To: design team
Subject: kick-off, heavy handling robot

Our dealers sell to integrators who build palletising, press-tending and casting-handling cells. They are losing orders above our present payloads. We need a floor-standing six-axis robot arm for 220 kg with a reach of 3,100 mm, measured from the base's turning axis to the wrist centre. Plan for 400 a year. It is a mid-priced machine: buyers compare prices, but a stopped line costs them more than the difference.

What it must do:
- Carry the full load anywhere in its reach, two shifts a day.
- Turn a full circle on its base, and swing a load over its own top to put it down behind.
- Move the base, shoulder and elbow axes at 90 degrees a second or more, and the three wrist axes at 120 or more.
- Return to a taught point within ±0.1 mm.
- Hold still under load when the power fails.

Where it goes:
- Halls at 5 to 40 °C with dust and splashed coolant; IP54.
- On at most 1,000 by 700 mm of floor, connectors included.
- Under 1,500 kg, so that an ordinary forklift can place it.

What it connects to:
- Grippers with the bolt pattern of ISO 9409-1-160-6-M10: six M10 on a 160 mm circle and a 10 mm dowel.
- A separate control cabinet on three-phase 400 V, through plugs at the base.
- One 8 mm compressed-air line, brought out on the forearm for the gripper.

A dealer's fitter must be able to change any motor on site without taking the arm apart.

We have our own turning, milling, grinding, gear-cutting and assembly shops. Outside we can call on foundries for iron and light alloys, forges, sheet-metal and welding firms, extruders, plastics and rubber moulders, heat treaters, painters, and the usual makers of drives, bearings and cables.

# The design

**Holding 220 kg at three metres**

The load weighs 220 × 9.81 = 2,158 N. I split the reach into 280 mm from the base axis to the shoulder, a 1,150 mm lower arm, and a forearm 1,680 mm long whose axis lies 210 mm above the elbow. Stretched out level, that would be 280 + 1,150 + √(1,680² + 210²) = 3,123 mm. The flange lies another 240 mm out. So the load alone puts 2,158 × 3.08 = 6.6 kN m on the shoulder (J2) and 2,158 × 1.93 = 4.2 kN m on the elbow (J3). With the arm's own weight I estimate 14.5 and 6.5 kN m.

For J1 to J3 I want one motor size: 35 N m rated, 72 N m peak. Through a 236:1 reducer at 85 % it gives 35 × 236 × 0.85 = 7.0 kN m for long and 14.5 at peak. Unaided, J2 would spend its whole peak on standing still. A counterweight half a metre behind the shoulder would need about 2,000 kg to give 10 kN m, and the whole robot may weigh 1,500. A gas spring does it in little room. Its 56 mm rod at 215 bar pushes with 53 kN, on a lever of 0.188 m with the arm 80 degrees forward: almost 10 kN m. With the load in front I expect J2's drive to keep 7.0 kN m at most. The barrel, 88.9 mm outside and 76.5 mm inside, sees 36 × 76.5 / 12.4 = 222 MPa at the 360 bar where its burst plug opens; the fatigue of its threads has yet to be worked out.

The elbow could be driven from the shoulder by a parallel link, which takes its motor off the arm. But the link's dead points keep the forearm from swinging over the top, and the brief wants that. The motor's active parts weigh 23 kg, only 0.26 kN m at J2, and its casing and shaft add less than that again, so it sits at the elbow, on the side away from the lower arm.

J1's motor lifts no weight, it only works against inertia. The load at 3.34 m is 2,460 kg m². The drive's 9.2 kN m peak would give that 3.8 rad/s². With the arm's own inertia I expect about a second to full speed.

**A wrist without motors**

Three motors at the wrist would be the simple answer. Their active parts weigh 6.5 kg each, so they would add 3 × 6.5 × 9.81 × 1.68 = 321 N m to an elbow that is already the tightest axis. Their cables would also have to follow J4's turns. I put them behind the forearm's barrel, close to the J3 axis, and run three concentric shafts forward. The price is gears, splines and shims.

The outer shaft drives J4's hollow reducer. The middle and inner shafts go on to mitre gears inside the fork, then through spur trains under an oval cover to J5 and J6. J6 turns its train at 2,835 rpm. The 58-tooth gears of the J5 train would run at 21.5 m/s there, so J6 gets 29-tooth gears at 10.8 m/s, and five of them to span the distance. The inner shaft is 20 mm thick and 1.19 m long. Two needle bearings inside the middle shaft steady it; I estimate that it whirls above 5,000 rpm, still to be tested.

With the load at the flange, J4 and J5 see up to 2,158 × 0.24 = 518 N m. They give 1,100 and 1,220 N m for long, which leaves room for a gripper's overhang. J6 gives 780 N m, enough for a load centre 0.36 m off its axis.

J4's own bearings are the weak link. They are rated for 3.9 kN m of tilt, and I expect up to 6.4 in everyday starts and stops. A larger reducer would thicken the forearm. Instead the output's screws also hold a cast tail tube, which reaches back to a second bearing in the forearm, about 0.41 m behind the first. It must take (6.4 − 3.9) / 0.41 = 6.1 kN there; whether tube and bearing are stiff enough for that is still to be calculated.

**Links that are cast, pieces that are turned**

Base, turret, lower arm and elbow housing are ductile iron, sand cast. They are closed, curved boxes with bearing seats, and 400 a year repays patterns and core boxes. Weldments would need many plates and a stress relief before boring, every time. Casting asks for draft, even walls (13 mm in the lower arm), windows to carry the cores, and 3 mm of stock on the seats. Heavy places such as the spring's ear need risers or chills. Extension, fork and cover are aluminium A356, because iron weighs 2.6 times as much and would hang on the elbow. The small tilting housing is iron.

Gears are 16MnCr5, cut before case-hardening. Shafts and pins are turned or ground from bar and tube. Motor housings are sawn from an extrusion; their covers, 1,200 of each size a year, are gravity die cast. Brackets are laser cut. I buy the reducers, stators, rotors, brakes, encoders, bearings, seals and connectors. The reducers bring their own preloaded main bearings, so for them the links need a register and a bolt circle, and on the output side a dowel.

**A full turn with thirteen lines inside**

Twelve cables and the air hose run unbroken from the base's panel. They rise through an 84 mm tube in J1, held by a rubber grommet in the base and another on the turret. Between these lie 1.2 m of free loop, so 180 degrees of turn make 150 degrees a metre; the cables bear 180. J2 and J3 have their motors on the joint axis and no hole for cables, so nine lines go outside in a 45 mm conduit. It is clamped on turret and elbow and glides through two guides on the arm.

A fixed stop would cost J1 part of its circle. The turret's lug therefore pushes a slider along a 25 mm bar between two pads. At the drive's peak it pushes with 9,240 / 0.32 = 29 kN. A fast crash bends the bar, which is then changed. Whether it still stops the load's 0.5 × 2,460 × 2.09² = 5.4 kJ isn't shown; if not, bar and pads must grow.

**Putting it together**

The turret goes onto the base with the J1 reducer in it. The lower arm follows with both its reducers, then the elbow housing. The wrist and forearm are built on a bench and slid on as one; the inner shaft and the wrist's motors then go in from behind. The gas spring is pinned in and charged, and the harness comes last. Each motor is a closed unit on four screws. The joint must be propped first, since the brake leaves with the motor. J2 and J3 each need a lock that bolts across the joint and holds weight and spring meanwhile; its strength has to be worked out. For a wrist motor the load comes off and the hand hangs straight down from a level forearm, where a prop is enough. J4's pinion has to pass through the J5 wheel's teeth, so the fitter first jogs J5 until the two wheels line up.

**Against the brief**

- Reach: met, 3,106 mm. J2 stops 80 degrees forward, which leaves 280 + 1,150 × sin 80° + 1,693 = 3,106 mm. A forearm of 1,660 mm would do with the lower arm level, but at that stop it would fall 14 mm short.
- Full load anywhere, two shifts: missed at the extremes. At full reach J3's 6.5 kN m is within its motor's 7.0 but over its reducer's life rating of 4.9. It may work there, but not all day. J2's 7.0 of 7.0 leaves nothing over, and in a hall at 5 °C the spring pushes 5 % less. J3 must take J2's present size of reducer, rated for 7.0 kN m, and the arm's eye and the elbow housing must widen round its 395 mm flange. Its extra 39 kg add 39 × 9.81 × 1.15 = 440 N m at J2, and the wider castings add more. J3's 6.5 is an estimate, so it must still be measured against the 7.0. J2 needs a larger reducer and, instead of the common motor, a longer one of the same frame, to be sized for all this, a cold spring and the load behind. The ratings are for 6,000 hours, or 375 days of two shifts, so each reducer's life must be worked out for a real cycle.
- Full circle: met, ±180 degrees.
- Over the top: missed for steady work. The range is there, but J2 then holds 8.5 kN m against 7.0 rated, so short moves only until its drive is larger.
- Speed: to be tested under load. The slowest main axes reach 100 degrees a second at 3,940 rpm of the motor's 4,000, and the slowest wrist axis 140. But lifting 7.0 kN m at 90 degrees a second takes 7.0 × 1.57 / 0.85 = 12.9 kW from J2's motor, which is rated for about 7, so it can do that only briefly. Its longer motor must be sized for this too, and J3's 12.0 kW checked against its motor's curve.
- ±0.1 mm: to be tested. J1's gears have 0.18 mm of play on a radius of 133.5 mm, ahead of a 37:1 reducer. At full reach that is 0.18 / 133.5 / 37.3 × 3,343 = 0.12 mm at the flange, so fine points must be approached from one side, which takes up the play. That of the wrist's gears and the reducers comes on top and must be added up.
- Power failure: met. A 100 N m brake through 236:1 holds 23.6 kN m at J2 and J3, which need 14.5 and 6.5, and the wrist's 22 N m brakes hold at least 22 × 81 = 1,780 N m, where 1,220 is the most it carries for long.
- IP54, and 5 to 40 °C: missed until the motors' housing joints have seals, then to be tested. I expect the spring to peak at 302 bar in a fast stroke at 45 °C, below its burst plug.
- Floor: met, 877 by 588 mm with the panel's connectors, which leaves 120 mm for the cabinet's plugs. Whether the narrow foot suffices is open: about 17 kN m of static tipping over 0.46 m is 9 kN on each of the four M24 anchors on one side, but an emergency stop's load must be added.
- Mass: 1,345 kg by estimate, 1,384 with J3's larger reducer; to be weighed. That leaves about 115 kg for what J2's larger drive and the castings round both add. Fork brackets for the turret's M16 threads aren't in the model yet.
- Gripper pattern: met for screws and dowel. The 50 mm centring recess is my own, where the standard has 100, so a gripper with a larger spigot needs an adapter; the dealers must be asked if that will do.
- 400 V and air line: met, with 70 A poles for 45 A at the panel and an 8 mm union on the elbow housing.
- Motor change: missed until J2 and J3 have their locks; with them and the jogging above, each motor comes off on site. The encoder leaves with the motor, so the joint's zero is then set again with a gauge pin.
- Price: not costed. The wrist's gearing is where I would look first.

Moving one wrist axis also turns the next, which the controller must make up for.

**Joints without locks, drives without reserve**

The model that follows doesn't have these changes yet. The locks, the motors' seals, the J2 and J3 drives and the sums still open hold up its release.

design.py (build123d, millimetres) builds the pieces and their assembly, and ends with product, the parts list, where each made piece names the folder of its shop programs. Its other words: bodies: what moves as one, the first standing still; joins: how the copies of a body hold; joints: a tree, each at 0 in the pose drawn; stops: copies that meet at the end of a range; loops: pins that close a linkage; couples: gears, screws, belts and cables; springs: their two ends; cables: drawn only; order: each copy with the way it comes from, and how far; show: about six seconds of the product at work; stands: false if it is held, hung or bolted down; mounted: what a wall, door or bench holds; yearly: how many are made in a year; spec: the ratings, loads, sizes and flows of such a product; drives: what moves each axis; tools: tool points with their payload. Part 1 of 5:

FILE: design.py
"""Six-axis handling robot for 220 kg: cast links, cycloidal reducers, servo motors and a gas balancer."""

import math
from contextlib import contextmanager
from functools import cache
from itertools import accumulate, pairwise
from typing import NamedTuple

from build123d import *


# ---------------------------------------------------------------- Axes and links
SHOULDER_OUT, SHOULDER_UP = 280, 675  # J1 to J2
ARM_LENGTH = 1150  # J2 to J3
FOREARM_OFFSET, FOREARM_LENGTH = 210, 1680  # J3 to the forearm's axis, and along it to J5
HAND_LENGTH = 240  # J5 to the flange's face
LEAN, RISE = 30, 30.5

STOCK = 3  # machining allowance on castings
PRESS, SHAFT_PRESS, RING_FIT = 0.02, 0.04, 0.012  # on the diameter: ground seats, keyed hubs, rings of ball bearings
SLIP, WIDE_SLIP = 0.04, 0.12  # small and large spigots
STRETCH = 0.975  # the bore of rubber that grips, to what it grips
EDGE = 0.5  # lead-in chamfer of turned pieces
X, Y, Z = Vector(1, 0, 0), Vector(0, 1, 0), Vector(0, 0, 1)
CUT = Mode.SUBTRACT


def driven(diameter):
    """A turned plug or pin that is driven into a bore of that size."""
    return diameter + round(min(0.1, 0.025 + diameter / 1100), 2)


def register(diameter):
    """The bore of a casting into which a spigot of that size slides."""
    return diameter + round(0.06 + diameter / 3500, 2)


def on(point, axis, across=None):
    """A place whose z lies along axis, and whose x lies along across."""
    return Location(Plane(point, x_dir=across or (Y if abs(axis.X) > 0.9 else X), z_dir=axis))


def up(z):
    return Pos(0, 0, z)


def polar(radius, angle):
    return radius * math.cos(math.radians(angle)), radius * math.sin(math.radians(angle))


def circle_of(at, diameter, count, start=0):
    return [at * Rot(0, 0, start + k * 360 / count) * Pos(diameter / 2, 0, 0) for k in range(count)]


def pattern(at, *spots):
    return [at * Pos(x, y, 0) for x, y in spots]


def way(at, axis=Z):
    return (at * Pos(axis)).position - at.position


def carried(path, count, across):
    """Places along a path, z ahead, that don't twist about it."""
    places = []
    for k in range(count + 1):
        ahead = path.tangent_at(k / count)
        across = (across - ahead * across.dot(ahead)).normalized()
        places.append(on(path.position_at(k / count), ahead, across))
    return places


FLIP = Rot(180, 0, 0)
ARM = Pos(-SHOULDER_OUT, 0, SHOULDER_UP) * Rot(0, LEAN, 0)  # on J2, z along the lower arm
ELBOW = Pos((ARM * up(ARM_LENGTH)).position) * Rot(0, RISE, 0)  # on J3, the forearm toward -x
WRIST = ELBOW * Pos(-FOREARM_LENGTH, 0, FOREARM_OFFSET)  # on J5
HAND = Pos(WRIST.position)  # on J5, the flange toward -x


# ---------------------------------------------------------------- Sketches and features
def outline(points):
    """A face through (x, y) corners, or (x, y, radius) where they are rounded."""
    face = Face(Wire.make_polygon([p[:2] for p in points]))
    for x, y, radius in (p for p in points if len(p) == 3):
        face = face.fillet_2d(radius, [face.vertices().sort_by_distance((x, y, 0))[0]])
    return face


def belt(wheels, inset=0.0):
    """A face inside a line that runs anticlockwise round (x, y, radius) circles; a negative radius is a hollow."""
    wheels = [(Vector(x, y), r - inset) for x, y, r in wheels]
    normals = []
    for (a, ra), (b, rb) in pairwise([*wheels, wheels[0]]):
        along, lean = (b - a).normalized(), (ra - rb) / (b - a).length
        normals.append(along * lean + along.cross(Z) * math.sqrt(1 - lean**2))
    edges = []
    for k, (centre, r) in enumerate(wheels):
        after, next_r = wheels[(k + 1) % len(wheels)]
        edges.append(Edge.make_tangent_arc(centre + normals[k - 1] * r, Z.cross(normals[k - 1]), centre + normals[k] * r))
        edges.append(Edge.make_line(centre + normals[k] * r, after + normals[k] * next_r))
    return Face(Wire(edges))


def oval(start, end, radius):
    return belt([(*start, radius), (*end, radius)])


def loop(points):
    """A face inside a smooth line through points in space."""
    return Face(Wire([Edge.make_spline([Vector(p) for p in points], periodic=True, parameters=list(range(len(points) + 1)))]))


def side(y):
    """The plane at y on which a sketch's coordinates are x and z."""
    return Plane.XZ.offset(-y)


def plate_x(sketch, start, end, mode=Mode.ADD):
    extrude(Plane.YZ.offset(start) * sketch, end - start, dir=X, mode=mode)


def plate_y(sketch, start, end, mode=Mode.ADD):
    extrude(side(start) * sketch, end - start, dir=Y, mode=mode)


def plate_z(sketch, start, end, mode=Mode.ADD):
    extrude(Plane.XY.offset(start) * sketch, end - start, dir=Z, mode=mode)


def box(x0, x1, y0, y1, radius=0):
    return outline([(x, y, radius)[: 3 if radius else 2] for x, y in ((x0, y0), (x1, y0), (x1, y1), (x0, y1))])


def spin(points, *places, mode=Mode.ADD):
    """Revolves the (r, z) outline about z at each place."""
    section = side(0) * outline(points)
    add([Solid.revolve(section, 360, Axis.Z).moved(at) for at in places or [Location()]], mode=mode)


def rod(diameter, start, end, *places, mode=Mode.ADD):
    spin([(0, start), (diameter / 2, start), (diameter / 2, end), (0, end)], *places, mode=mode)


def boss(diameter, height, *places, root=12):
    """A drafted cast boss whose top lies at each place."""
    spin([(0, 0), (diameter / 2, 0, 2), (diameter / 2 + 0.15 * (height + root), -height - root), (0, -height - root)], *places)


class Round(NamedTuple):
    """A turned shape: its outer and inner contour as (r, z), both with z rising."""

    outside: list
    inside: list = []


def steps(start, *lands, bore=False, edge=EDGE):
    """A contour from z = start through (diameter, up to z) lands, with its corners chamfered."""
    points, sign = [], 1 if bore else -1
    for k, (d, end) in enumerate(lands):
        r, near = d / 2, [lands[j][0] / 2 if 0 <= j < len(lands) else None for j in (k - 1, k + 1)]
        first, last = (d > 0 and edge > 0 and (n is None or (n - r) * sign > 1.5 * edge) for n in near)
        points += [(r + sign * edge, start), (r, start + edge)] if first else [(r, start)]
        points += [(r, end - edge), (r + sign * edge, end)] if last else [(r, end)]
        start = end
    return points


def bores(start, *lands, edge=EDGE):
    return steps(start, *lands, bore=True, edge=edge)


def blind(floor, *lands):
    return [(0, floor), (lands[0][0] / 2, floor), *bores(floor, *lands)[2:]]


def turn(shape):
    """A blind bore starts on the axis, at its floor, and opens toward +z."""
    foot, top = (0, shape.outside[0][1]), (0, shape.outside[-1][1])
    spin([*shape.outside, *shape.inside[::-1]] if shape.inside and shape.inside[0][0] else [foot, *shape.outside, *(shape.inside[::-1] or [top])])


class Seat(NamedTuple):
    """A machined face of a casting, with a stepped bore of (diameter, depth) lands under it."""

    at: Location
    face: float
    lands: list = []
    lead_in: int = 0  # the land that has a chamfer


def bore(*seats):
    for seat in seats:
        points, top = [(0, STOCK + 1), *[(seat.face / 2, STOCK + 1), (seat.face / 2, 0)] * bool(seat.face)], 0 if seat.face else STOCK + 1
        for k, (d, depth) in enumerate(seat.lands):
            points += [(d / 2 + 1, top), (d / 2, top - 1)] if k == seat.lead_in and top <= 0 else [(d / 2, top)]
            points.append((d / 2, top := -depth))
        spin([*points, (0, top)], seat.at, mode=CUT)


def core(*seats):
    """What the casting leaves hollow of these seats."""
    for seat in seats:
        for d, depth in seat.lands:
            spin([(0, STOCK - depth), (d / 2 - STOCK, STOCK - depth, 3), (d / 2 - STOCK, 0), (0, 0)], seat.at, mode=CUT)


PITCH = {3: 0.5, 4: 0.7, 5: 0.8, 6: 1, 8: 1.25, 10: 1.5, 12: 1.75, 16: 2}
CLEARANCE = {3: 3.4, 4: 4.5, 5: 5.5, 6: 6.6, 8: 9, 10: 11, 12: 13.5, 16: 17.5}
HEAD = {3: (5.5, 2.5), 4: (7, 3), 5: (8.5, 4), 6: (10, 5), 8: (13, 6), 10: (16, 8), 12: (18, 10), 16: (24, 14)}  # ISO 4762: across, key
POINT, SUNK_HEAD = 0.3, 2.24  # in diameters: a drill's point, and the head of ISO 10642


class Holes(NamedTuple):
    """Like holes; z points out of the work at each place."""

    places: list
    d: float
    depth: float
    tap: float = 0
    pitch: float = 0
    thread: float = 0
    counterbore: tuple = ()  # diameter, depth
    countersink: float = 0
    reamed: bool = False


def tapped(places, size, thread, pitch=0, depth=0, counterbore=()):
    pitch = pitch or PITCH[size]
    return Holes(places, round(size - pitch + 0.01, 1), depth or thread + 3 * pitch, size, pitch, thread, counterbore)


def clear(places, size, depth, sunk=0):
    return Holes(places, CLEARANCE[size], depth, counterbore=(HEAD[size][0] + (2 if size > 10 else 1), sunk) if sunk else ())


def countersunk(places, size, depth):
    return Holes(places, CLEARANCE[size], depth, countersink=round(SUNK_HEAD * size + 0.2, 1))


def plug_holes(places, wall):
    return tapped(places, 10, 13, pitch=1, depth=wall)._replace(countersink=12)


def zero_holes(*places, depth=7):
    """A joint has one on each link. At its zero a gauge pin drops into both, and the encoder is set there"""
    return Holes(places, 6, depth, reamed=True)


def drill(*tables):
    for h in tables:
        lands = [h.counterbore] * bool(h.counterbore) + [(h.tap, h.thread)] * bool(h.tap) + [(h.d, h.depth)]
        points, top = [(0, 0.5)], 0.5
        if h.countersink:
            points += [(h.countersink / 2, top), (h.countersink / 2, 0)]
            top = (lands[0][0] - h.countersink) / 2
        for d, depth in lands:
            points += [(d / 2, top), (d / 2, top := -depth)]
        spin([*points, (0, top - POINT * h.d * (h.d <= 25))], *h.places, mode=CUT)


def threads(*tables):
    return [{"male": False, "d": h.tap, "pitch": h.pitch, "from": list(at.position), "to": list((at * up(-h.thread)).position)} for h in tables if h.tap for at in h.places]


def seats_of(holes):
    """Where the heads of the screws in these holes bear."""
    return [at * up(-holes.counterbore[1]) if holes.counterbore else at for at in holes.places]


class Key(NamedTuple):
    """DIN 6885 A, on the +x side of a shaft along z."""

    width: float
    height: float
    length: float
    sunk: float


SHORT_KEY, KEY, LONG_KEY = Key(6, 6, 14, 3.5), Key(6, 6, 20, 3.5), Key(10, 8, 50, 5)


def key_sketch(key, z=0):
    return oval((0, z - (key.length - key.width) / 2), (0, z + (key.length - key.width) / 2), key.width / 2)


def keyseats(diameter, keys):
    for key, z in keys:
        plate_x(key_sketch(key, z), diameter / 2 - key.sunk, diameter, CUT)


def keyway_top(diameter, key):
    return round(diameter / 2 + key.height - key.sunk + 0.3, 1)


def keyway(diameter, key, start, end):
    plate_z(box(0, keyway_top(diameter, key), -key.width / 2, key.width / 2), start - 1, end + 1, CUT)


class Circlip(NamedTuple):
    """DIN 471 on a shaft; DIN 472, or its thinner light series, in a bore."""

    seat: float
    groove: float
    thickness: float
    width: float  # of the groove
    depth: float  # of the ring


PIN_CLIP, EAR_CLIP, PLATE_CLIP = Circlip(20, 19, 1.2, 1.3, 2.6), Circlip(75, 78, 2.5, 2.65, 6.6), Circlip(85, 88.5, 2, 2.15, 7.2)
TAIL_CLIP = Circlip(80, 76.5, 2.5, 2.65, 7.4)


# ---------------------------------------------------------------- Gear teeth
# Backlash is in modules, of each gear. A shim behind one gear of each mitre pair sets its own.
# The flanks are finished before hardening and run in semi-fluid grease, at 12 m/s at most; they aren't ground
PRESSURE_ANGLE, BACKLASH, SPLINE_BACKLASH, BEVEL_BACKLASH = 20, 0.03, 0.015, 0.025
BEVEL_MODULE, BEVEL_ADDENDUM, BEVEL_BACK = 4, 0.85, 1.4


class Spur(NamedTuple):
    module: float
    teeth: int
    start: float
    end: float
    pressure: float = PRESSURE_ANGLE
    addendum: float = 1
    backlash: float = BACKLASH

    @property
    def outside(self):
        return self.module * (self.teeth + 2 * self.addendum)

    @property
    def relief(self):
        """The diameter of a groove in which the hob runs out."""
        return self.module * (self.teeth - 2.7)


def half_gap(teeth, module, radius, pressure=PRESSURE_ANGLE, backlash=BEVEL_BACKLASH):
    """Half the angle between two involute flanks at that radius."""
    pressure = math.radians(pressure)
    roll = math.acos(min(1, module * teeth / 2 * math.cos(pressure) / radius))
    return math.degrees((math.pi / 2 + backlash) / teeth + math.tan(roll) - roll - math.tan(pressure) + pressure)


def cut_teeth(gear):
    """One tooth stands on +x."""
    pitch = gear.module * gear.teeth / 2
    root, tip = pitch - 1.25 * gear.module, pitch + 1.1 * gear.module
    foot = max(root, pitch * math.cos(math.radians(gear.pressure)) + 0.05 * gear.module)
    flanks = [[polar(r, 180 / gear.teeth + s * half_gap(gear.teeth, gear.module, r, gear.pressure, gear.backlash)) for r in (foot, pitch - 0.2 * gear.module, tip)] for s in (1, -1)]
    floor = [polar(root, 180 / gear.teeth + s * half_gap(gear.teeth, gear.module, foot, gear.pressure, gear.backlash)) for s in (1, -1)] * (foot > root)
    gap = Face(Wire([*(Edge.make_three_point_arc(*f) for f in flanks), Edge.make_line(flanks[0][2], flanks[1][2]), *Wire.make_polygon([flanks[0][0], *floor, flanks[1][0]], close=False).edges()]))
    one = Solid.extrude(up(gear.start - 1) * gap, Z * (gear.end - gear.start + 2))
    add([Rot(0, 0, k * 360 / gear.teeth) * one for k in range(gear.teeth)], mode=CUT)


SMALL_SPLINE, LARGE_SPLINE, RUN_OUT = 18, 36, 10  # teeth on shafts of 20 and 38; the J5 peak of 88 N m puts 35 MPa on their flanks at most


def spline(teeth, start=0, end=0):
    """Involute, module 1 and 25 degrees, centred on its flanks."""
    return Spur(1, teeth, start, end, 25, 0.95, SPLINE_BACKLASH)


def spline_bore(teeth):
    """What is turned ahead of the broach."""
    return teeth - 1


def spline_section(teeth):
    """The broached hole, with a space on +x."""
    hub, radii = spline(teeth), (spline_bore(teeth) / 2, teeth / 2, teeth / 2 + 1.1)
    flank = [(r, 180 / teeth - half_gap(teeth, hub.module, r, hub.pressure, -PRESS)) for r in radii]
    return [polar(r, k * 360 / teeth + s * angle) for k in range(teeth) for s in (-1, 1) for r, angle in flank[::-s]]


def cut_splined_bore(teeth, start, end):
    plate_z(outline(spline_section(teeth)), start - 1, end + 1, CUT)


class Mitre(NamedTuple):
    """Straight bevel teeth on a 45 degree cone. Its apex is the origin and the gear's back faces +z."""

    teeth: int
    face: float

    @property
    def cone(self):
        return BEVEL_MODULE * self.teeth / math.sqrt(2)

    @property
    def toe(self):
        return 1 - self.face / self.cone

    def corner(self, height, scale=1.0):
        """(r, z) at that many modules above the pitch cone."""
        return tuple(round(scale * (self.cone + s * height * BEVEL_MODULE) / math.sqrt(2), 1) for s in (1, -1))

    @property
    def dish(self):
        return self.corner(-BEVEL_BACK, self.toe)[1]

    @property
    def back(self):
        return self.corner(-BEVEL_BACK)[1]


SMALL_MITRE, LARGE_MITRE = Mitre(16, 12), Mitre(26, 14)


def mitre_blank(mitre, outside, inside):
    tip, floor = mitre.corner(BEVEL_ADDENDUM, mitre.toe), mitre.corner(-BEVEL_BACK, mitre.toe)
    return Round([tip, mitre.corner(BEVEL_ADDENDUM), mitre.corner(-BEVEL_BACK), *steps(mitre.back, *outside)[1:]], [(tip[0] - 0.5, tip[1]), floor, *bores(mitre.dish, *inside)])


def mitre_gap(mitre):
    """A tooth space at the heel: its flank from the tip down, and the middle of its round root."""
    spread = mitre.teeth * math.sqrt(2)
    flank = [Vector(polar(r, 90 - half_gap(spread, BEVEL_MODULE, r))) - Y * mitre.cone for r in (mitre.cone + h * BEVEL_MODULE for h in (1.1, 0.1, -0.65))]
    down = Edge.make_three_point_arc(*flank).tangent_at(1)
    radius = flank[2].X / -down.Y
    return flank, Vector(0, flank[2].Y - radius * (1 + down.X))


def heel_plane(mitre):
    return Rot(0, 0, 180 / mitre.teeth) * on(Vector(1, 0, 1).normalized() * mitre.cone, Vector(-1, 0, -1), Y)


def cut_mitre_teeth(mitre):
    """Each space is a cone from the apex, with a round root for the ball mill"""
    flank, root = mitre_gap(mitre)
    other = [Vector(-p.X, p.Y) for p in flank]
    sections = []
    for k in (mitre.toe - 0.04, 1.04):
        place = lambda p: (heel_plane(mitre) * Pos(p)).position * k
        arcs = [Edge.make_three_point_arc(*map(place, arc)) for arc in (flank, (flank[2], root, other[2]), other[::-1])]
        sections.append(Wire([*arcs, Edge.make_line(place(other[0]), place(flank[0]))]))
    one = Solid.make_loft(sections, ruled=True)
    add([Rot(0, 0, k * 360 / mitre.teeth) * one for k in range(mitre.teeth)], mode=CUT)


def meshed(at, teeth, other, other_teeth, contact=None):
    """The place at, turned about its z until its teeth lie in the other's gaps, and its turns for one of the other's."""
    if contact is None:
        apart = other.position - at.position
        contact = at.position + (apart - way(at) * apart.dot(way(at))) * teeth / (teeth + other_teeth)
    here, there = ((p.inverse() * Pos(contact)).position for p in (at, other))
    sense = math.copysign(1, way(at).cross(contact - at.position).dot(way(other).cross(contact - other.position)))
    phase = sense * math.atan2(there.Y, there.X) * other_teeth / math.tau + 0.5
    return at * Rot(0, 0, math.degrees(math.atan2(here.Y, here.X)) - phase % 1 * 360 / teeth), sense * other_teeth / teeth


def mitred(at, other, mitre):
    return meshed(at, mitre.teeth, other, mitre.teeth, at.position + (way(at) + way(other)) * BEVEL_MODULE * mitre.teeth / 2)


# ---------------------------------------------------------------- Reducers
class Reducer(NamedTuple):
    """A two-stage cycloidal unit with its own main bearings and lip seal; those of the wrist come sealed and filled.
    The output's face lies on z = 0 and the rest behind it."""

    ratio: float
    rated: int  # N m for 6000 hours at 15 rpm; 2.5 times as much is allowed in starting and stopping
    kilograms: tuple  # of case, output and input
    output: tuple  # diameter, length
    case_from: float
    case: list  # (diameter, to depth)
    case_bolts: tuple  # circle, count, size, and the side that they come from: "front", "rear", or "housing" if the case is tapped
    output_bolts: tuple  # circle, count, size, and the grip of through screws, or 0 if the output is tapped
    input: tuple  # outer diameter, bore, from depth, to depth
    key: Key = None
    splines: int = 0


REDUCERS = {
    "J1": Reducer(37.34, 3920, (30, 48, 4.8), (340, 90), 8, [(406, 40), (466, 72), (370, 88)], (436, 18, 12, "front"), (280, 16, 16, 0), (136, 106, 30, 112)),
    "J2": Reducer(236.36, 7000, (27, 72, 2), (300, 165), 14, [(344, 65), (395, 100), (340, 140)], (374, 20, 12, "housing"), (236, 15, 16, 70), (56, 35, 10, 182), LONG_KEY),
    "J3": Reducer(236.36, 4900, (22, 38, 2.2), (240, 140), 14, [(270, 38), (306, 94), (326, 118), (264, 138)], (292, 16, 12, "housing"), (186, 12, 16, 70), (56, 35, 10, 207), LONG_KEY),
    # J4's size is rated for 3.9 kN m of tilt, and for twice that in an emergency stop; the tail tube takes the rest of the wrist's
    "J4": Reducer(36.75, 1176, (6, 14, 1.8), (192, 95), 6, [(250, 44), (204, 85)], (230, 14, 8, "front"), (152, 12, 10, 62), (84, 60, 8, 95), KEY),
    "J5": Reducer(41, 1225, (2.7, 7.8, 0.34), (140, 82), 30, [(160, 56), (190, 76)], (174, 16, 8, "rear"), (110, 12, 10, 55), (34, spline_bore(SMALL_SPLINE), 2, 74), splines=SMALL_SPLINE),
    "J6": Reducer(81, 784, (3, 7, 0.35), (140, 74), 3, [(190, 29), (156, 62)], (172, 12, 8, "front"), (104, 8, 10, 0), (34, 20, 8, 84), KEY),
}
CASE_GRIP = 16  # of a counterbored case flange
CORD = 3  # O-rings, squeezed by a fifth
GROOVE_WIDTH, GROOVE_DEPTH = 4, 0.8 * CORD
J6_SPIGOT_RING = 45  # its flange has no room for one
COUPLING_D, COUPLING_BOLTS = 170, (152, 6, 8)  # the J1 input's flange, under the centre gear
OUTPUT_DOWEL = 8, 18  # stands half out of each output, and clocks the link on it
J1_DRAIN = plug_holes([on((REDUCERS["J1"].case[0][0] / 2, 0, -22), X)], 34)  # at the foot of the J1 gear room


def case_flange(unit):
    """The depths of the flange's front and back."""
    k = max(range(len(unit.case)), key=lambda j: unit.case[j][0])
    return unit.case[k - 1][1] if k else unit.case_from, unit.case[k][1]


def case_bolts(unit, at):
    circle, count = unit.case_bolts[:2]
    return circle_of(at, circle, count, 180 / count)


def output_bolts(unit, at):
    circle, count = unit.output_bolts[:2]
    return circle_of(at, circle, count, 180 / count)


def behind(places, depth):
    """The same places, that much further back and facing the other way."""
    return [at * up(-depth) * FLIP for at in places]


def dowel_place(unit, at):
    return at * Pos(unit.output_bolts[0] / 2, 0, 0)


def dowel_hole(axis, at):
    """In the link that lies on that reducer's output; z of at points out of the link."""
    return Holes([dowel_place(REDUCERS[axis], at)], OUTPUT_DOWEL[0], OUTPUT_DOWEL[1] / 2 + 2, reamed=True)


def case_holes(unit):
    (front, back), (size, side_of) = case_flange(unit), unit.case_bolts[2:]
    places = case_bolts(unit, Location())
    if side_of == "housing":
        return tapped(behind(places, back), size, 22)
    if side_of == "rear":
        return clear(behind(places, back), size, back - front)
    return clear([at * up(-front) for at in places], size, back - front, back - front - CASE_GRIP)


def output_holes(unit):
    size, grip = unit.output_bolts[2:]
    places, length = output_bolts(unit, Location()), unit.output[1]
    return clear(behind(places, length), size, length, length - grip) if grip else tapped(places, size, 2 * size)


def o_ring_places(unit):
    """(bore, place) of the rings in the output's face and in the case's flange. Each lies between the grease and any open screw hole."""
    circle, _, size, through = unit.output_bolts
    rings = [((circle + unit.output[0] + size) // 2 - CORD if through else unit.input[0] + 10, up(-0.3 * CORD))]
    land = unit.output[0] + 6 if unit.case_bolts[3] == "rear" else unit.case[-1][0]
    if unit.case_bolts[0] - land >= 26:
        rings.append((land + 2, up(-case_flange(unit)[1]) * FLIP * up(-0.3 * CORD)))
    return rings


def o_ring_groove(inner, at):
    spin([(inner / 2 - 0.5, -CORD / 2), (inner / 2 + CORD + 0.5, -CORD / 2), (inner / 2 + CORD + 0.5, 0.3 * CORD), (inner / 2 - 0.5, 0.3 * CORD)], at, mode=CUT)


def race(diameter, depth, gap=0.0, mode=Mode.ADD):
    r, reach = diameter / 2, 3 + gap
    spin([(r - 1, -depth - reach - 2), (r + reach, -depth - 2), (r + reach, -depth + 2), (r - 1, -depth + reach + 2)], mode=mode)


def make_reducer_case(unit):
    depths = [unit.case_from, *(depth for _, depth in unit.case)]
    with BuildPart() as case:
        turn(Round(steps(-depths[-1], *[(d - SLIP, -front) for (d, _), front in zip(unit.case, depths)][::-1], edge=1), bores(-depths[-1], (unit.output[0] + 1, -depths[0]))))
        race(unit.output[0], sum(case_flange(unit)) / 2, SLIP, CUT)
        drill(case_holes(unit), *[J1_DRAIN] * (unit is REDUCERS["J1"]))
        for groove in o_ring_places(unit)[1:]:
            o_ring_groove(*groove)
        if unit is REDUCERS["J6"]:
            r = unit.case[-1][0] / 2
            spin([(x, s * GROOVE_WIDTH / 2) for x, s in ((r - GROOVE_DEPTH, -1), (r, -1), (r, 1), (r - GROOVE_DEPTH, 1))], up(-J6_SPIGOT_RING), mode=CUT)
    return case.part


def make_reducer_output(unit):
    diameter, length = unit.output
    with BuildPart() as output:
        turn(Round(steps(-length, (diameter - SLIP, 0), edge=1), bores(-length, (unit.input[0] + 1, 0))))
        race(diameter, sum(case_flange(unit)) / 2)
        race(unit.input[0], unit.input[2] + 15, SLIP, CUT)
        drill(output_holes(unit), Holes([dowel_place(unit, Location())], OUTPUT_DOWEL[0], OUTPUT_DOWEL[1] / 2))
        o_ring_groove(*o_ring_places(unit)[0])
    return output.part


J1_INPUT_HOLES = tapped(circle_of(up(-REDUCERS["J1"].input[3]) * FLIP, *COUPLING_BOLTS[:2]), COUPLING_BOLTS[2], 13)


def make_reducer_input(unit):
    outer, inner, front, back = unit.input
    with BuildPart() as gear:
        if unit.key:
            turn(Round(steps(-back, (outer, -front)), bores(-back, (inner + SLIP, -front))))
            keyway(inner, unit.key, -back, -front)
        elif unit.splines:
            turn(Round(steps(-back, (outer, -front)), bores(-back, (inner, -front), edge=1.5)))
            cut_splined_bore(unit.splines, -back, -front)
        else:
            turn(Round(steps(-back, (COUPLING_D, -back + 19), (outer, -front)), bores(-back, (inner, -front))))
            drill(J1_INPUT_HOLES)
        race(outer, front + 15)
    return gear.part


# ---------------------------------------------------------------- Servo motors
BEARINGS = {  # bore, outside, width, grams
    "6004": (20, 42, 12, 69), "6204": (20, 47, 14, 106), "6205": (25, 52, 15, 128), "6206": (30, 62, 16, 199), "6208": (40, 80, 18, 366),
    "6810": (50, 65, 7, 52), "6824": (120, 150, 16, 560), "6904": (20, 37, 9, 37), "6906": (30, 47, 9, 50), "6908": (40, 62, 12, 112),
    "6911": (55, 80, 13, 185), "6912": (60, 85, 13, 192), "6916": (80, 110, 16, 380),
}


def housed(size):
    """The bore into which that bearing's outer ring is pressed."""
    return BEARINGS[size][1] - RING_FIT


class Plug(NamedTuple):
    """A motor's round power socket and its angled plug."""

    name: str
    amperes: int
    mount: int  # the socket's thread in the cover
    thread: tuple  # of the coupling nut
    nut: float
    elbow: float  # the height of the cable's axis
    reach: float
    lead: float  # each of the three from the winding


LARGE_PLUG = Plug("Large power", 70, 32, (40, 1.5), 46, 46, 58, 3.6)  # leads of 4 mm2
SMALL_PLUG = Plug("Power", 30, 20, (23, 1), 28, 32, 40, 2.4)  # leads of 1.5 mm2
THERMISTOR_LEAD = 1  # two of 0.25 mm2 lie beside the three from the winding


class Motor(NamedTuple):
    """The flange's face lies on z = 0 and the shaft points along +z. The inside is"""

    frame: float
    pilot: float
    circle: float
    bolt: int
    shaft: tuple  # diameter, reach
    key: Key
    shield: float  # lengths of the front shield, the housing, the rear shield, the cover and its cap
    housing: float
    back: float
    cover: float
    cap: float
    stator: tuple  # outside, bore, stack
    rotor_seat: float
    front_bearing: str
    rear_bearing: str
    seal: tuple
    brake: tuple  # outside, length, bore
    tie: int  # size of the screws that hold it together
    end_washer: tuple  # that holds a pinion on: outside, thickness, its screw's size and length
    plug: Plug

    @property
    def housing_end(self):
        return -self.shield - self.housing

    @property
    def brake_face(self):
        return self.housing_end - self.back

    @property
    def encoder_face(self):
        return self.brake_face - self.brake[1]

    @property
    def cover_end(self):
        return self.brake_face - self.cover

    @property
    def middle(self):
        return -self.shield - self.housing / 2

    @property
    def key_at(self):
        return self.shaft[1] - 4 - self.key.length / 2

    @property
    def brake_key(self):
        return KEY, self.brake_face - 13.5

    @property
    def hub_end(self):
        return self.shaft[1] + 0.5


LARGE = Motor(180, 114.3, 200, 12, (35, 79), LONG_KEY, 22, 190, 20, 68, 35, (160, 108, 135), 45, "6208", "6206", (40, 62, 8), (130, 45, 25), 6, (40, 5, 6, 16), LARGE_PLUG)
SMALL = Motor(130, 110, 145, 8, (20, 40), KEY, 16, 120, 16, 50, 30, (110, 66, 70), 28, "6205", "6204", (25, 40, 7), (90, 35, 18), 5, (25, 3.5, 5, 12), SMALL_PLUG)
PILOT_HEIGHT, PILOT_SEAT, SEAL_TOP, SHOULDER_HEIGHT, SPIGOT, BEARING_FLOOR = 6, 7, 4, 5, 8, -8
SHIM = 0.5  # behind the rear bearing, picked to set the shaft's end play
ENCODER_D, ENCODER_LENGTH, ENCODER_BORE, ENCODER_CIRCLE = 48, 24, 12, 58
COVER_WALL, COVER_DRAFT, SOCKET_ASIDE = 6, 1.5, 18


def motor_section(m, inset=0.0):
    """Square, with its corners notched for the flange's screws."""
    half, notch, diagonal = m.frame / 2 - inset, m.frame / 4 - inset, round(0.66 * m.frame) - inset * math.sqrt(2)
    corner = [(half, notch), (diagonal - notch, notch), (notch, diagonal - notch), (notch, half)]
    return [p for x, y in [(1, 0), (0, 1), (-1, 0), (0, -1)] for p in [(a * x - b * y, a * y + b * x) for a, b in corner]]


def rounded_section(m, inset=0.0):
    return outline([(*p, 9 if k % 4 in (1, 2) else 2) for k, p in enumerate(motor_section(m, inset))])


def housing_section(m):
    """The extrusion has a rib along each corner's notch."""
    rib = box(m.frame / 3, m.circle / 2 - HEAD[m.bolt][0] / 2 - 1.5, -m.frame / 30, m.frame / 30, 2)
    return (rounded_section(m) + [Rot(0, 0, 45 + 90 * k) * rib for k in range(4)]).face()


def ties(m, z, facing=Location()):
    return [Rot(0, 0, 90 * k) * Pos(m.frame / 2 - m.tie - 4, m.frame / 4 - m.tie - 4, z) * facing for k in range(4)]


def motor_bolts(m, at):
    return circle_of(at, m.circle, 4, 45)


def brake_bolts(m, z):
    return behind(circle_of(Location(), m.brake[0] - 14, 3, 30), -z)


def lead_way(m, z):
    """Where the winding's leads pass the brake."""
    return Pos(math.sqrt((m.brake[0] / 2 + 4.5) ** 2 - SOCKET_ASIDE**2), -SOCKET_ASIDE, z)


def lead_hole(m):
    return math.ceil(2.2 * m.plug.lead + 1)


def front_shield_shape(m):
    end = -m.shield - SPIGOT
    pilot = (m.pilot - WIDE_SLIP, PILOT_SEAT - GROOVE_DEPTH), (m.pilot - 2 * GROOVE_WIDTH, PILOT_HEIGHT)  # its rebate takes an O-ring
    outside = steps(end, (m.stator[0] + 2 - WIDE_SLIP, -m.shield), (round(1.28 * m.frame), 0), *pilot)
    return Round(outside, bores(end, (housed(m.front_bearing), BEARING_FLOOR), (m.seal[1] - 5, SEAL_TOP - m.seal[2]), (m.seal[1], PILOT_HEIGHT)))


def front_shield_holes(m):
    return clear(motor_bolts(m, Location()), m.bolt, m.shield), clear(ties(m, 0), m.tie, m.shield, m.shield - 10)


def make_front_shield(m):
    with BuildPart() as shield:
        turn(front_shield_shape(m))
        plate_z(box(-m.frame / 2, m.frame / 2, -m.frame / 2, m.frame / 2), -m.housing, m.housing, Mode.INTERSECT)
        drill(*front_shield_holes(m))
    return shield.part


def housing_bore(m):
    seat = m.stator[0] + 2
    return bores(m.housing_end, (seat, m.housing_end + SPIGOT + 1), (m.stator[0] + 0.1, -m.shield - SPIGOT - 1), (seat, -m.shield))


def housing_holes(m):
    return tapped(ties(m, -m.shield), m.tie, 2 * m.tie + 2), tapped(ties(m, m.housing_end, FLIP), m.tie, 2 * m.tie + 2)


def make_motor_housing(m):
    section = housing_section(m)
    with BuildPart() as housing:
        plate_z(section, m.housing_end, -m.shield)
        spin([(0, m.housing_end), *housing_bore(m), (0, -m.shield)], mode=CUT)
        drill(*housing_holes(m))
    return housing.part


def rear_bearing_floor(m):
    return m.housing_end + SPIGOT - 1 - BEARINGS[m.rear_bearing][2]


def rear_shield_shape(m):
    bearing, top = BEARINGS[m.rear_bearing], m.housing_end + SPIGOT
    return Round(steps(m.brake_face, (1.2 * m.frame, m.housing_end), (m.stator[0] + 2 - WIDE_SLIP, top)), bores(m.brake_face, (bearing[1] - 7, rear_bearing_floor(m) - SHIM), (housed(m.rear_bearing), top)))


def rear_shield_holes(m):
    return clear(ties(m, m.brake_face, FLIP), m.tie, m.back), tapped(brake_bolts(m, m.brake_face), 5, 12), Holes([lead_way(m, m.brake_face) * FLIP], lead_hole(m), m.back + SPIGOT + 1)


def make_rear_shield(m):
    with BuildPart() as shield:
        turn(rear_shield_shape(m))
        plate_z(rounded_section(m), m.cover_end, 0, Mode.INTERSECT)
        drill(*rear_shield_holes(m))
    return shield.part


def cap_radius(m):
    return round(0.22 * m.frame) + 13


def power_socket(m):
    return on((m.frame / 2 - 1.5, -SOCKET_ASIDE, m.brake_face - m.cover / 2 + 2), X, -Z)


def encoder_socket(m):
    return on((cap_radius(m) - 2, 0, m.cover_end - m.cap / 2), X, -Z)


@cache
def motor_cover_casting(m):
    lean, room, cap = math.tan(math.radians(COVER_DRAFT)), m.brake[0] / 2 + 5, cap_radius(m)
    mouth, end = m.brake_face + STOCK, m.cover_end - m.cap
    with BuildPart() as casting:
        loft([up(mouth) * rounded_section(m), up(m.cover_end) * rounded_section(m, (m.cover + STOCK) * lean)], ruled=True)
        spin([(0, end), (cap - m.cap * lean, end, 5), (cap, m.cover_end), (0, m.cover_end)])
        inner = [(room, mouth), (room - m.cover * lean, m.cover_end + COVER_WALL, 3), (cap - COVER_WALL, m.cover_end + COVER_WALL, 3), (cap - COVER_WALL - 1, end + COVER_WALL, 3)]
        spin([(0, mouth), *inner, (0, end + COVER_WALL)], mode=CUT)
    return casting.part


def motor_cover_holes(m):
    return (
        clear(ties(m, m.cover_end, FLIP), m.tie, m.cover),
        tapped([power_socket(m) * up(1.5)], m.plug.mount, 12, pitch=1.5, depth=28, counterbore=(m.plug.thread[0] + 4, 1.5)),
        tapped([encoder_socket(m) * up(2)], 12, 10, pitch=1, depth=13, counterbore=(17, 2)),
        Holes([lead_way(m, m.brake_face) * up(STOCK)], lead_hole(m) + 1, m.cover / 2),
    )


def make_motor_cover(m):
    with BuildPart() as cover:
        add(motor_cover_casting(m))
        bore(Seat(up(m.brake_face), 1.3 * m.frame))
        drill(*motor_cover_holes(m))
    return cover.part


def motor_shaft_shape(m):
    front, rear, floor = BEARINGS[m.front_bearing], BEARINGS[m.rear_bearing], rear_bearing_floor(m)
    return Round(steps(
        m.encoder_face - ENCODER_LENGTH, (ENCODER_BORE - SLIP, m.encoder_face), (m.brake[2] - SLIP, floor - 1), (rear[0] + RING_FIT, floor + rear[2]),
        (m.rotor_seat - SLIP, m.middle + m.stator[2] / 2), (m.rotor_seat + 5, BEARING_FLOOR - front[2]), (front[0] + RING_FIT, SHOULDER_HEIGHT), (m.shaft[0] + PRESS, m.shaft[1]),
    ))


def shaft_end_hole(m):
    return tapped([up(m.shaft[1])], m.end_washer[2], 13)


def make_motor_shaft(m):
    with BuildPart() as shaft:
        turn(motor_shaft_shape(m))
        keyseats(m.shaft[0], [(m.key, m.key_at)])
        keyseats(m.brake[2], [m.brake_key])
        drill(shaft_end_hole(m))
    return shaft.part


def make_stator(m):
    outer, inner, half = (v / 2 for v in m.stator)
    winding = [(inner + 3, half), (inner + 3, half + 16, 5), (outer - 5, half + 16, 5), (outer - 5, half)]
    with BuildPart() as stator:
        spin([(inner, half), *winding, (outer, half), (outer, -half), *[(r, -z, *round_) for r, z, *round_ in winding[::-1]], (inner, -half)])
    return stator.part


def make_rotor(m):
    half = m.stator[2] / 2
    with BuildPart() as rotor:
        turn(Round(steps(-half, (m.stator[1] - 1.6, half)), bores(-half, (m.rotor_seat, half))))
    return rotor.part


def encoder_bolts(z):
    return behind(circle_of(Location(), ENCODER_CIRCLE, 2, 90), -z)


def brake_holes(m):
    return clear(brake_bolts(m, m.encoder_face), 5, m.brake[1]), tapped(encoder_bolts(m.encoder_face), 4, 9)


def make_brake_body(m):
    with BuildPart() as brake:
        turn(Round(steps(m.encoder_face, (m.brake[0], m.brake_face)), bores(m.encoder_face, (m.brake[2] + 13, m.brake_face - 13), (m.brake[0] - 29, m.brake_face - 5), (m.brake[2] + 13, m.brake_face))))
        drill(*brake_holes(m))
    return brake.part


def make_brake_disc(m):
    with BuildPart() as disc:
        turn(Round(steps(m.brake_face - 26, (m.brake[2] + 12, m.brake_face - 12.7), (m.brake[0] - 31, m.brake_face - 5.3), (m.brake[2] + 12, m.brake_face - 1)), bores(m.brake_face - 26, (m.brake[2], m.brake_face - 1))))
        keyway(m.brake[2], KEY, m.brake_face - 26, m.brake_face)
    return disc.part


def make_encoder_body():
    with BuildPart() as encoder:
        turn(Round(steps(-ENCODER_LENGTH - 2, (ENCODER_D, -3), (ENCODER_CIRCLE + 8, 0)), bores(-ENCODER_LENGTH - 2, (ENCODER_BORE + 7, 0))))
        drill(clear(encoder_bolts(-3), 4, 3))
    return encoder.part


def make_encoder_hub():
    with BuildPart() as hub:
        turn(Round(steps(-ENCODER_LENGTH, (ENCODER_BORE + 6, -1)), bores(-ENCODER_LENGTH, (ENCODER_BORE, -1))))
    return hub.part


# ---------------------------------------------------------------- Base
FOOT_FRONT, FOOT_REAR, FOOT_HALF, FOOT_TOP, FOOT_RELIEF = -336, 370, 294, 34, 5
FOOT_PADS = [(FOOT_FRONT - 10, -205), (185, FOOT_REAR + 10)]  # along x; they start at FOOT_PAD_Y
FOOT_PAD_Y = 167
ANCHORS, LOCATING = [(235, 255), (285, 205)], (280, 258)  # M24 anchors and locating pins, at each corner
DRUM = [(325, FOOT_TOP), (293, FOOT_TOP, 30), (290, 135, 260), (254, 226, 6), (204, 226), (202, 235)]
DRUM_ROOM = [(275, -10), (272, 130, 200), (246, 192, 20)]
DUCT_HALF, BOX_HALF, BOX_END, DUCT_TOP, DUCT_WALL = 150, 190, 505, 200, 14
BOX_MOUTH = (BOX_HALF - 26, 32, DUCT_TOP - 26)  # half width, floor, ceiling
SIDE_BOX_HALF, SIDE_BOX_TOP = 175, 180
STOP_X, STOP_Z, STOP_ROD, STOP_EARS, STOP_EAR, STOP_SEAT = 325, 224, 25, 80, 28, 16
GROMMET_BORE, BULKHEAD = 76, on((320, 0, 105), X, Y)  # a wall across the duct holds the harness
J1_OUTPUT = on((0, 0, 226), -Z)
TUBE_FLANGE = 160, 8  # the cable tube's, under the J1 output
DOWEL, TUBE_DOWEL = (6, 12), Pos(64, 0, J1_OUTPUT.position.Z - TUBE_FLANGE[1])  # keeps the harness from turning the tube
BASE_SEAT = Seat(up(232), 420, [(register(REDUCERS["J1"].output[0]), 6), (TUBE_FLANGE[0], 6 + TUBE_FLANGE[1])])
PANEL = on((BOX_END, 0, (FOOT_RELIEF + DUCT_TOP) / 2), X, Y)
BASE_EARTH = on((470, 150, 48), X)  # inside the box
PANEL_SCREWS = [(x, y) for x in (-177, 0, 177) for y in (-84, 84)]


def corners(*spots):
    return [(a * x, b * y) for x, y in spots for a in (-1, 1) for b in (-1, 1)]


ANCHOR_HOLES = Holes(pattern(up(FOOT_TOP + 2), *corners(*ANCHORS)), 26, FOOT_TOP + 2.5, counterbore=(48, 5))
J1_OUTPUT_HOLES = clear(output_bolts(REDUCERS["J1"], on((0, 0, DRUM_ROOM[-1][1]), -Z)), 16, 36, 4)
LOCATING_HOLES = Holes(pattern(up(FOOT_TOP), *corners(LOCATING)), 20, FOOT_TOP + 4, reamed=True)
BASE_HOLES = (
    ANCHOR_HOLES, J1_OUTPUT_HOLES, LOCATING_HOLES,
    tapped([*pattern(PANEL, *PANEL_SCREWS), BASE_EARTH], 6, 12),
    Holes([TUBE_DOWEL], DOWEL[0], 9, reamed=True),
    Holes([on((STOP_X, STOP_EARS + STOP_EAR, STOP_Z), Y)], STOP_ROD, 2 * STOP_EARS + STOP_EAR + STOP_SEAT + 1, reamed=True),
    dowel_hole("J1", J1_OUTPUT * FLIP), zero_holes(on((-275, 0, 220), -X)),
)


def duct_plan(inset, start, end):
    half = [(start, DUCT_HALF - inset), (345 + inset / 2, DUCT_HALF - inset, 6), (385 + inset / 2, BOX_HALF - inset, 6), (end, BOX_HALF - inset, 4)]
    return outline([(x, -y, *r) for x, y, *r in half] + half[::-1])


@cache
def base_casting():
    foot = outline([(FOOT_FRONT, -FOOT_HALF, 80), (FOOT_REAR, -FOOT_HALF, 20), (FOOT_REAR, FOOT_HALF, 20), (FOOT_FRONT, FOOT_HALF, 80)])
    with BuildPart() as casting:
        plate_z(foot, -STOCK, FOOT_TOP)
        fillet(casting.edges().group_by(Axis.Z)[-1], 4)
        spin([(0, FOOT_RELIEF), (DRUM[0][0], FOOT_RELIEF), *DRUM, (0, DRUM[-1][1])])
        plate_z(foot, -STOCK, 300, Mode.INTERSECT)
        plate_z(box(FOOT_PADS[0][1], FOOT_PADS[1][0], -400, 400), -10, FOOT_RELIEF, CUT)
        plate_z(box(-400, 400, -FOOT_PAD_Y, FOOT_PAD_Y), -10, FOOT_RELIEF, CUT)
        # the harness duct with the connector box at its end, and the blank outlet on the far side
        plate_z(duct_plan(0, 150, BOX_END), FOOT_RELIEF, DUCT_TOP)
        plate_z(box(-SIDE_BOX_HALF, SIDE_BOX_HALF, 150, FOOT_HALF - 2, 6), FOOT_RELIEF, SIDE_BOX_TOP)
        for z in (55, 152):
            plate_x(box(-BOX_HALF - 5, BOX_HALF + 5, z - 14, z + 14, 4), BOX_END - 14, BOX_END)
        # the zero mark, a notch in each side of the shoulder, and the ears that carry the J1 stop
        plate_z(box(-275, -240, -18, 18, 4), 170, 230)
        for s in (-1, 1):
            plate_y(outline([(-30, 240), (-9, 203, 4), (9, 203, 4), (30, 240)]), *sorted((s * 246, s * 300)), CUT)
        for y in (-STOP_EARS - STOP_EAR, STOP_EARS):
            plate_y(outline([(255, 190), (402, 190), (366, 247, 6), (262, 247, 6)]), y, y + STOP_EAR)
        spin([(0, DRUM_ROOM[0][1]), *DRUM_ROOM, (52, DRUM_ROOM[-1][1], 6), (52, 240), (0, 240)], mode=CUT)
        plate_z(duct_plan(DUCT_WALL, 150, BOX_END - 20), FOOT_RELIEF + DUCT_WALL, DUCT_TOP - DUCT_WALL, CUT)
        plate_z(box(-SIDE_BOX_HALF + DUCT_WALL, SIDE_BOX_HALF - DUCT_WALL, 150, FOOT_HALF - 16, 6), FOOT_TOP, SIDE_BOX_TOP - DUCT_WALL, CUT)
        plate_x(box(-BOX_MOUTH[0], BOX_MOUTH[0], *BOX_MOUTH[1:], 10), BOX_END - 30, BOX_END + 1, CUT)
        plate_x(box(1 - DUCT_HALF, DUCT_HALF - 1, FOOT_RELIEF + 1, DUCT_TOP - 1), BULKHEAD.position.X, BULKHEAD.position.X + DUCT_WALL)
        spin([(0, -1), (GROMMET_BORE / 2, -1), (GROMMET_BORE / 2, DUCT_WALL - 2), (GROMMET_BORE / 2 + 3, DUCT_WALL + 1), (0, DUCT_WALL + 1)], BULKHEAD, mode=CUT)
        extrude(BASE_EARTH * box(-10, 32, -34, 10, 3), 22, dir=-X)
    return casting.part


def make_base():
    with BuildPart() as base:
        add(base_casting())
        split(bisect_by=Plane.XY)
        bore(BASE_SEAT)
        drill(*BASE_HOLES)
    return base.part


# ---------------------------------------------------------------- Turret
TURRET_FACE, DECK = 298, 408
TURRET_DISC = [(238, TURRET_FACE - STOCK), (239, 301), (262, 301, 2), (264, 334, 4), (238, 356, 20), (235, DECK, 5)]
CENTRE_ROOM = [(175, 290), (175, 324, 3), (146, 324, 3), (145, 372, 3), (53, 372), (53, DECK + 5)]  # for the centre gear
CHEEK_RADIUS, CHEEK_NEAR, CHEEK_FAR, J2_FLANGE = 213, -50, 100, 80
CRADLE = [(281, 322), (286, 345, 60), (345, 435, 400), (455, 560)]  # the flaring scoop that carries the cheek
CRADLE_PLAN = [(-480, CHEEK_NEAR + 1), (-368, CHEEK_NEAR + 1), (-120, -198), (-100, 0), (-120, 200), (-225, 240, 80), (-410, 150, 120), (-480, 40)]
CRADLE_WINDOW = [(-166, 352, 12), (-166, 452, 12), (-292, 452, 12), (-215, 352, 12)]  # on the far side
WINDOW_RIM = 184  # a flat land round the window leaves it no feather edge
FEED_POST = CRADLE_WINDOW[0][0], -120, 45, 120  # x and y of a post in the scoop's corner, through which the cheek's ring is fed from the disc
REAR_PIN, HORN_FACE, HORN_BOSS, HORN_BACK = (262, 562), -140, -158, -72
HORN = [(125, 372, 30), (205, 372, 30), (420, 340, -175), (*REAR_PIN, 90), (250, 669, -14), (222, 674, 10), (125, 658, 26)]
CONDUIT_HOLE, HORN_WALL = (172, 486), 40
DOME_FLOOR, LINER_SCREWS = DECK - 0.5, (136, 2)
J2_MARK = 121, 222  # angle and radius
PAD_FACE, PAD_Z, PAD_HOLES = 271, 328, (108, 167)  # for transport brackets

CENTRE_GEAR_MODULE, CENTRE_TEETH, J1_PINION_TEETH = 3, 89, 22
J1_MOTOR_ANGLE = 65
J1_MOTOR = on((*polar(CENTRE_GEAR_MODULE * (CENTRE_TEETH + J1_PINION_TEETH) / 2, J1_MOTOR_ANGLE), DECK + 2), -Z, Vector(polar(1, J1_MOTOR_ANGLE - 90)))
J1_REDUCER = Rot(0, 0, J1_MOTOR_ANGLE) * J1_OUTPUT
SHOULDER = on((-SHOULDER_OUT, 0, SHOULDER_UP), -Y)  # z along J2, toward the lower arm
J2_OUTPUT = 110  # from the middle plane
J2_MOTOR = SHOULDER * up(-J2_FLANGE) * Rot(0, 0, -90)
J2_LUGS = -117, 77  # where the buffers land, from upright
TURRET_BRACKET = on((-30, -240, 386), -Y)
TUBE_SEAL, TUBE_SEAL_AT, CENTRE_BEARING = (100, 120, 12), 393, CENTRE_ROOM[4][1] + STOCK
TURRET_SEATS = {
    "J1 reducer": Seat(up(TURRET_FACE) * FLIP, 480, [(register(REDUCERS["J1"].case[-1][0]), 20)]),
    "centre bearing": Seat(up(CENTRE_BEARING) * FLIP, 176, [(housed("6824"), BEARINGS["6824"][2]), (141, TUBE_SEAL_AT - CENTRE_BEARING), (TUBE_SEAL[1], TUBE_SEAL_AT + TUBE_SEAL[2] - CENTRE_BEARING)]),
    "J1 motor": Seat(J1_MOTOR * FLIP, 240, [(LARGE.pilot, PILOT_SEAT)]),
    "J2 reducer": Seat(SHOULDER * up(-CHEEK_NEAR), 0, [(401, 40), (register(REDUCERS["J2"].case[-1][0]), 83)], 1),
    "J2 motor": Seat(J2_MOTOR * FLIP, 240, [(LARGE.pilot, PILOT_SEAT)]),
    "balancer pin": Seat(on((REAR_PIN[0], HORN_BOSS, REAR_PIN[1]), -Y), 156, [(60, 69)]),
}
J2_CASE_HOLES = clear(behind(case_bolts(REDUCERS["J2"], SHOULDER), CHEEK_FAR), 12, 112, 59)
TURRET_PLUGS = plug_holes([Pos(175, 5, DECK), Rot(0, 0, 20) * on((239, 0, 366), X), *circle_of(SHOULDER * up(-J2_FLANGE - 1) * FLIP, 272, 2, 90)], 38)  # J1's inlet and level, J2's inlet and outlet
TURRET_BRACKET_HOLES = tapped(pattern(TURRET_BRACKET, (-15, 0), (15, 0)), 8, 14)
TURRET_CLAMP_HOLES = Holes([on((x, y, PAD_Z + 20), Z) for x, y in corners((138, PAD_FACE - 13))], 9, 42)  # tooling holes
LUG_HOLES = Holes([SHOULDER * Rot(0, 0, 90 - angle) * Pos(234, way_round * 16, 48) for angle, way_round in zip(J2_LUGS, (1, -1))], 9, 59)  # tooling holes
HORN_HOLES = tapped(pattern(on((204, HORN_FACE, 668), -Y), (-14, 0), (14, 0)), 10, 16, depth=HORN_BACK - HORN_FACE + 1)
TURRET_HOLES = (
    J2_CASE_HOLES, TURRET_PLUGS, TURRET_BRACKET_HOLES, TURRET_CLAMP_HOLES, LUG_HOLES, HORN_HOLES,
    tapped(case_bolts(REDUCERS["J1"], J1_REDUCER * up(-case_flange(REDUCERS["J1"])[1])), 12, 22),
    tapped(motor_bolts(LARGE, J1_MOTOR * FLIP), 12, 21),
    tapped(motor_bolts(LARGE, J2_MOTOR * FLIP), 12, 26),
    tapped([on((a * x, b * PAD_FACE, PAD_Z), Y * b) for x in PAD_HOLES for a in (-1, 1) for b in (-1, 1)], 16, 24),
    tapped([on((x, b * 266, 316), Y * b) for x in (-24, 24) for b in (-1, 1)], 8, 12),
    tapped(circle_of(up(DOME_FLOOR), *LINER_SCREWS), 5, 10, depth=11.5),
    zero_holes(on((-345, 0, 261), -X)), zero_holes(SHOULDER * Pos(*polar(*J2_MARK[::-1]), -35) * FLIP, depth=42),
)


def sector(inner, outer, start, end):
    middle = (start + end) / 2
    arcs = [Edge.make_three_point_arc(*(polar(r, a) for a in angles)) for r, angles in ((outer, (start, middle, end)), (inner, (end, middle, start)))]
    return Face(Wire([arcs[0], Edge.make_line(polar(outer, end), polar(inner, end)), arcs[1], Edge.make_line(polar(inner, start), polar(outer, start))]))


def cradle_room():
    """The scoop is hollow"""
    with BuildPart() as room:
        spin([(0, 340), (260, 340, 10), (320, 438, 200), (385, 520), (0, 520)])
        plate_y(outline([(-162, 330), (-162, 392, 8), (-132, 404, 8), (-132, 530), (-400, 530), (-400, 330)]), -200, 200, Mode.INTERSECT)
        plate_z(outline([(-400, -26), (-355, -26), (-130, -160), (-130, 94), (-400, 94)]), 330, 530, Mode.INTERSECT)
        plate_x(outline([(-130, 330), (-130, 385, 8), (-100, 385, 8), (-27, 460, 8), (-27, 530), (100, 530), (100, 330)]), -410, -120, Mode.INTERSECT)
        rod(2 * CHEEK_RADIUS + 2, -200, 200, SHOULDER, mode=CUT)
        plate_z(box(*FEED_POST, 8), 330, 530, CUT)
    return room.part


@cache
def turret_casting():
    with BuildPart() as casting:
        # the scoop, with the side toward the lower arm sloped down to the deck
        spin([(0, CRADLE[0][1]), *CRADLE, (0, CRADLE[-1][1])])
        plate_z(outline(CRADLE_PLAN), 300, 600, Mode.INTERSECT)
        plate_x(outline([(CHEEK_FAR - 8, 600), (CHEEK_FAR - 8, 556), (215, 440, 30), (300, 410), (300, 600)]), -600, 100, CUT)
        plate_x(outline([(CHEEK_NEAR + 2, 600), (CHEEK_NEAR + 2, 470), (-112, DECK - 1, 15), (-300, DECK - 1), (-300, 600)]), -600, 100, CUT)
        spin([(0, TURRET_DISC[0][1]), *TURRET_DISC, (0, DECK)])
        # front skirt with the J1 stop lug, and the pads for transport brackets
        plate_z(sector(246, 283, 134, 213), 268, 334)
        plate_z(outline([(-250, -42), (-250, 42), (-282, 22, 20), (-345, 22, 5), (-345, -22, 5), (-282, -22, 20)]), 250, 272)
        plate_z(box(-305, -260, -20, 20, 4), 266, 290)
        for a in (-1, 1):
            for b in (-1, 1):
                plate_y(box(*sorted((a * 88, a * 186)), PAD_Z - 20, PAD_Z + 20, 5), *sorted((b * 150, b * PAD_FACE)))
            plate_y(box(-58, 58, 300, 333, 3), *sorted((a * 240, a * 266)))
        # cheek, with the buffer lugs and the zero mark
        near, far = -CHEEK_NEAR, -CHEEK_FAR
        spin([(0, near), (CHEEK_RADIUS + 2, near, 2), (CHEEK_RADIUS, far + 12, 6), (CHEEK_RADIUS - 10, far, 6), (0, far)], SHOULDER)
        for angle, way_round in zip(J2_LUGS, (1, -1)):
            lug = outline([(205, 0), (266, 0, 3), (266, way_round * 18, 3), (200, way_round * 50)])
            extrude(SHOULDER * Rot(0, 0, 90 - angle) * up(-10) * lug, 58, dir=-Y)
        extrude(SHOULDER * Rot(0, 0, J2_MARK[0]) * up(-35) * box(205, 230, -14, 14, 3), 40, dir=-Y)
        # spine, cable dome and gusset
        plate_z(outline([(-130, -49), (15, -49, 40), (112, HORN_FACE + 1, 30), (140, HORN_FACE + 1), (140, -110), (122, -110, 10), (26, -20, 60), (-130, -20)]), DECK - 20, 672)
        with BuildPart() as dome:
            spin([(0, DECK - 20), (142, DECK - 20), (137, 552, 45), (0, 552)])
            split(bisect_by=side(-21))
        plate_x(outline([(-40, 400), (-118, 400), (-52, 490), (-40, 490)]), -168, -152)
        # horn for the balancer, hollow from behind
        plate_y(belt(HORN), HORN_FACE, HORN_BACK)
        plate_y(outline([(128, DECK + 8, 10), (228, DECK + 8, 10), (275, 480, 10), (240, 650, 10), (128, 655, 10)]), HORN_FACE + HORN_WALL, HORN_BACK + 1, CUT)
        spin([(0, STOCK), (72, STOCK, 8), (80, -22), (76, HORN_BOSS - HORN_BACK - 1, 5), (0, HORN_BOSS - HORN_BACK - 1)], TURRET_SEATS["balancer pin"].at)
        conduit = on((CONDUIT_HOLE[0], HORN_FACE - 5, CONDUIT_HOLE[1]), -Y)
        boss(84, 5, conduit)
        rod(58, -HORN_WALL - 20, 1, conduit, mode=CUT)
        plate_y(box(-62, 2, 368, 404, 4), TURRET_BRACKET.position.Y, -200)
        spin([(0, -STOCK), (116, -STOCK, 2), (114, 22, 10), (70, 78), (0, 78)], J1_MOTOR)
        # rooms
        spin([(0, DOME_FLOOR), (114, DOME_FLOOR), (112, 528, 30), (0, 528)], mode=CUT)
        rod(76, -90, -67, TURRET_SEATS["balancer pin"].at, mode=CUT)
        spin([(0, CENTRE_ROOM[0][1]), *CENTRE_ROOM, (0, CENTRE_ROOM[-1][1])], mode=CUT)
        rod(88, -10, 87, J1_MOTOR, mode=CUT)
        plate_z(sector(140, 212, -132, 128), 338, 371, CUT)
        rod(60 - 2 * STOCK, -70, STOCK + 1, TURRET_SEATS["balancer pin"].at, mode=CUT)
        core(*(TURRET_SEATS[name] for name in ("J1 reducer", "centre bearing", "J2 reducer")))
        plate_z(outline([(-440, CHEEK_FAR + 1), (-378, CHEEK_FAR + 1), (-310, 195), (-440, 195)]), 440, 600, CUT)
        plate_y(outline(CRADLE_WINDOW), 80, 300, CUT)
        plate_y(outline([CRADLE_WINDOW[0], (CRADLE_WINDOW[0][0], 500), (-360, 500), (-360, CRADLE_WINDOW[0][1])]), WINDOW_RIM, 300, CUT)
        add(cradle_room(), mode=CUT)
        spin([(0, 60), (156, 60), (156, -58, 6), (45, -58), (45, -90), (0, -90)], SHOULDER, mode=CUT)
        spin([(0, -J2_FLANGE - 1), (156, -J2_FLANGE - 1, 8), (160, far), (201, far), (205, -300), (0, -300)], SHOULDER, mode=CUT)
        spin([(45, -J2_FLANGE - STOCK), (117, -J2_FLANGE - STOCK), (118, -70), (45, -70)], SHOULDER)
    return casting.part


def make_turret():
    with BuildPart() as turret:
        add(turret_casting())
        bore(*TURRET_SEATS.values())
        drill(*TURRET_HOLES)
    return turret.part


# ---------------------------------------------------------------- Lower arm
FRONT_PIN = -203, 15
ARM_FACE, ARM_CHAMFER, ARM_WALL, ARM_DRAFT = -340, 15, 13, 1
EYE_RADIUS, EYE_BACK, EYE_RECESS = 169, -194, (143, -274)
EYE_SLOPE = (1000, 0), (1330, 37)  # z, and how far the outer face has fallen back there
DISC_RADIUS, DISC_FACE, DISC_BACK = 204, -146, -54
ARM_OUTLINE = [(*FRONT_PIN, 89), (330, 66, -338), (142, 384, 24), (0, ARM_LENGTH, EYE_RADIUS), (-585, 759, -515)]
ARM_INNER_FACE = [(-121, -120), (-116, 10), (-66, 115), (-36, 210), (-17, 320), (-15, 410), (-33, 520), (-66, 635), (-99, 740), (-126, 840), (-152, 930), (-176, 1010), (-191, 1090), (EYE_BACK + 1, 1180), (EYE_BACK + 1, 1340)]
BALANCER_SLOT = [(-277, 41, 60), (200, 375), (320, 375), (320, -300), (-166, -300)]
BALANCER_Y, EAR_BACK = -215, -280
SLOT_FILLET = 30  # where the slot's walls rise from the disc
ARM_WEB = [(0, 0), (195, 45), (128, 255, 150), (160, 384), (0, 384), (-190, 60)]  # its rear edge runs into the box's corner
ARM_GUSSET = [(20, 265), (170, 360), (170, 560)]  # carries the web's outer wall on up the inside of the box
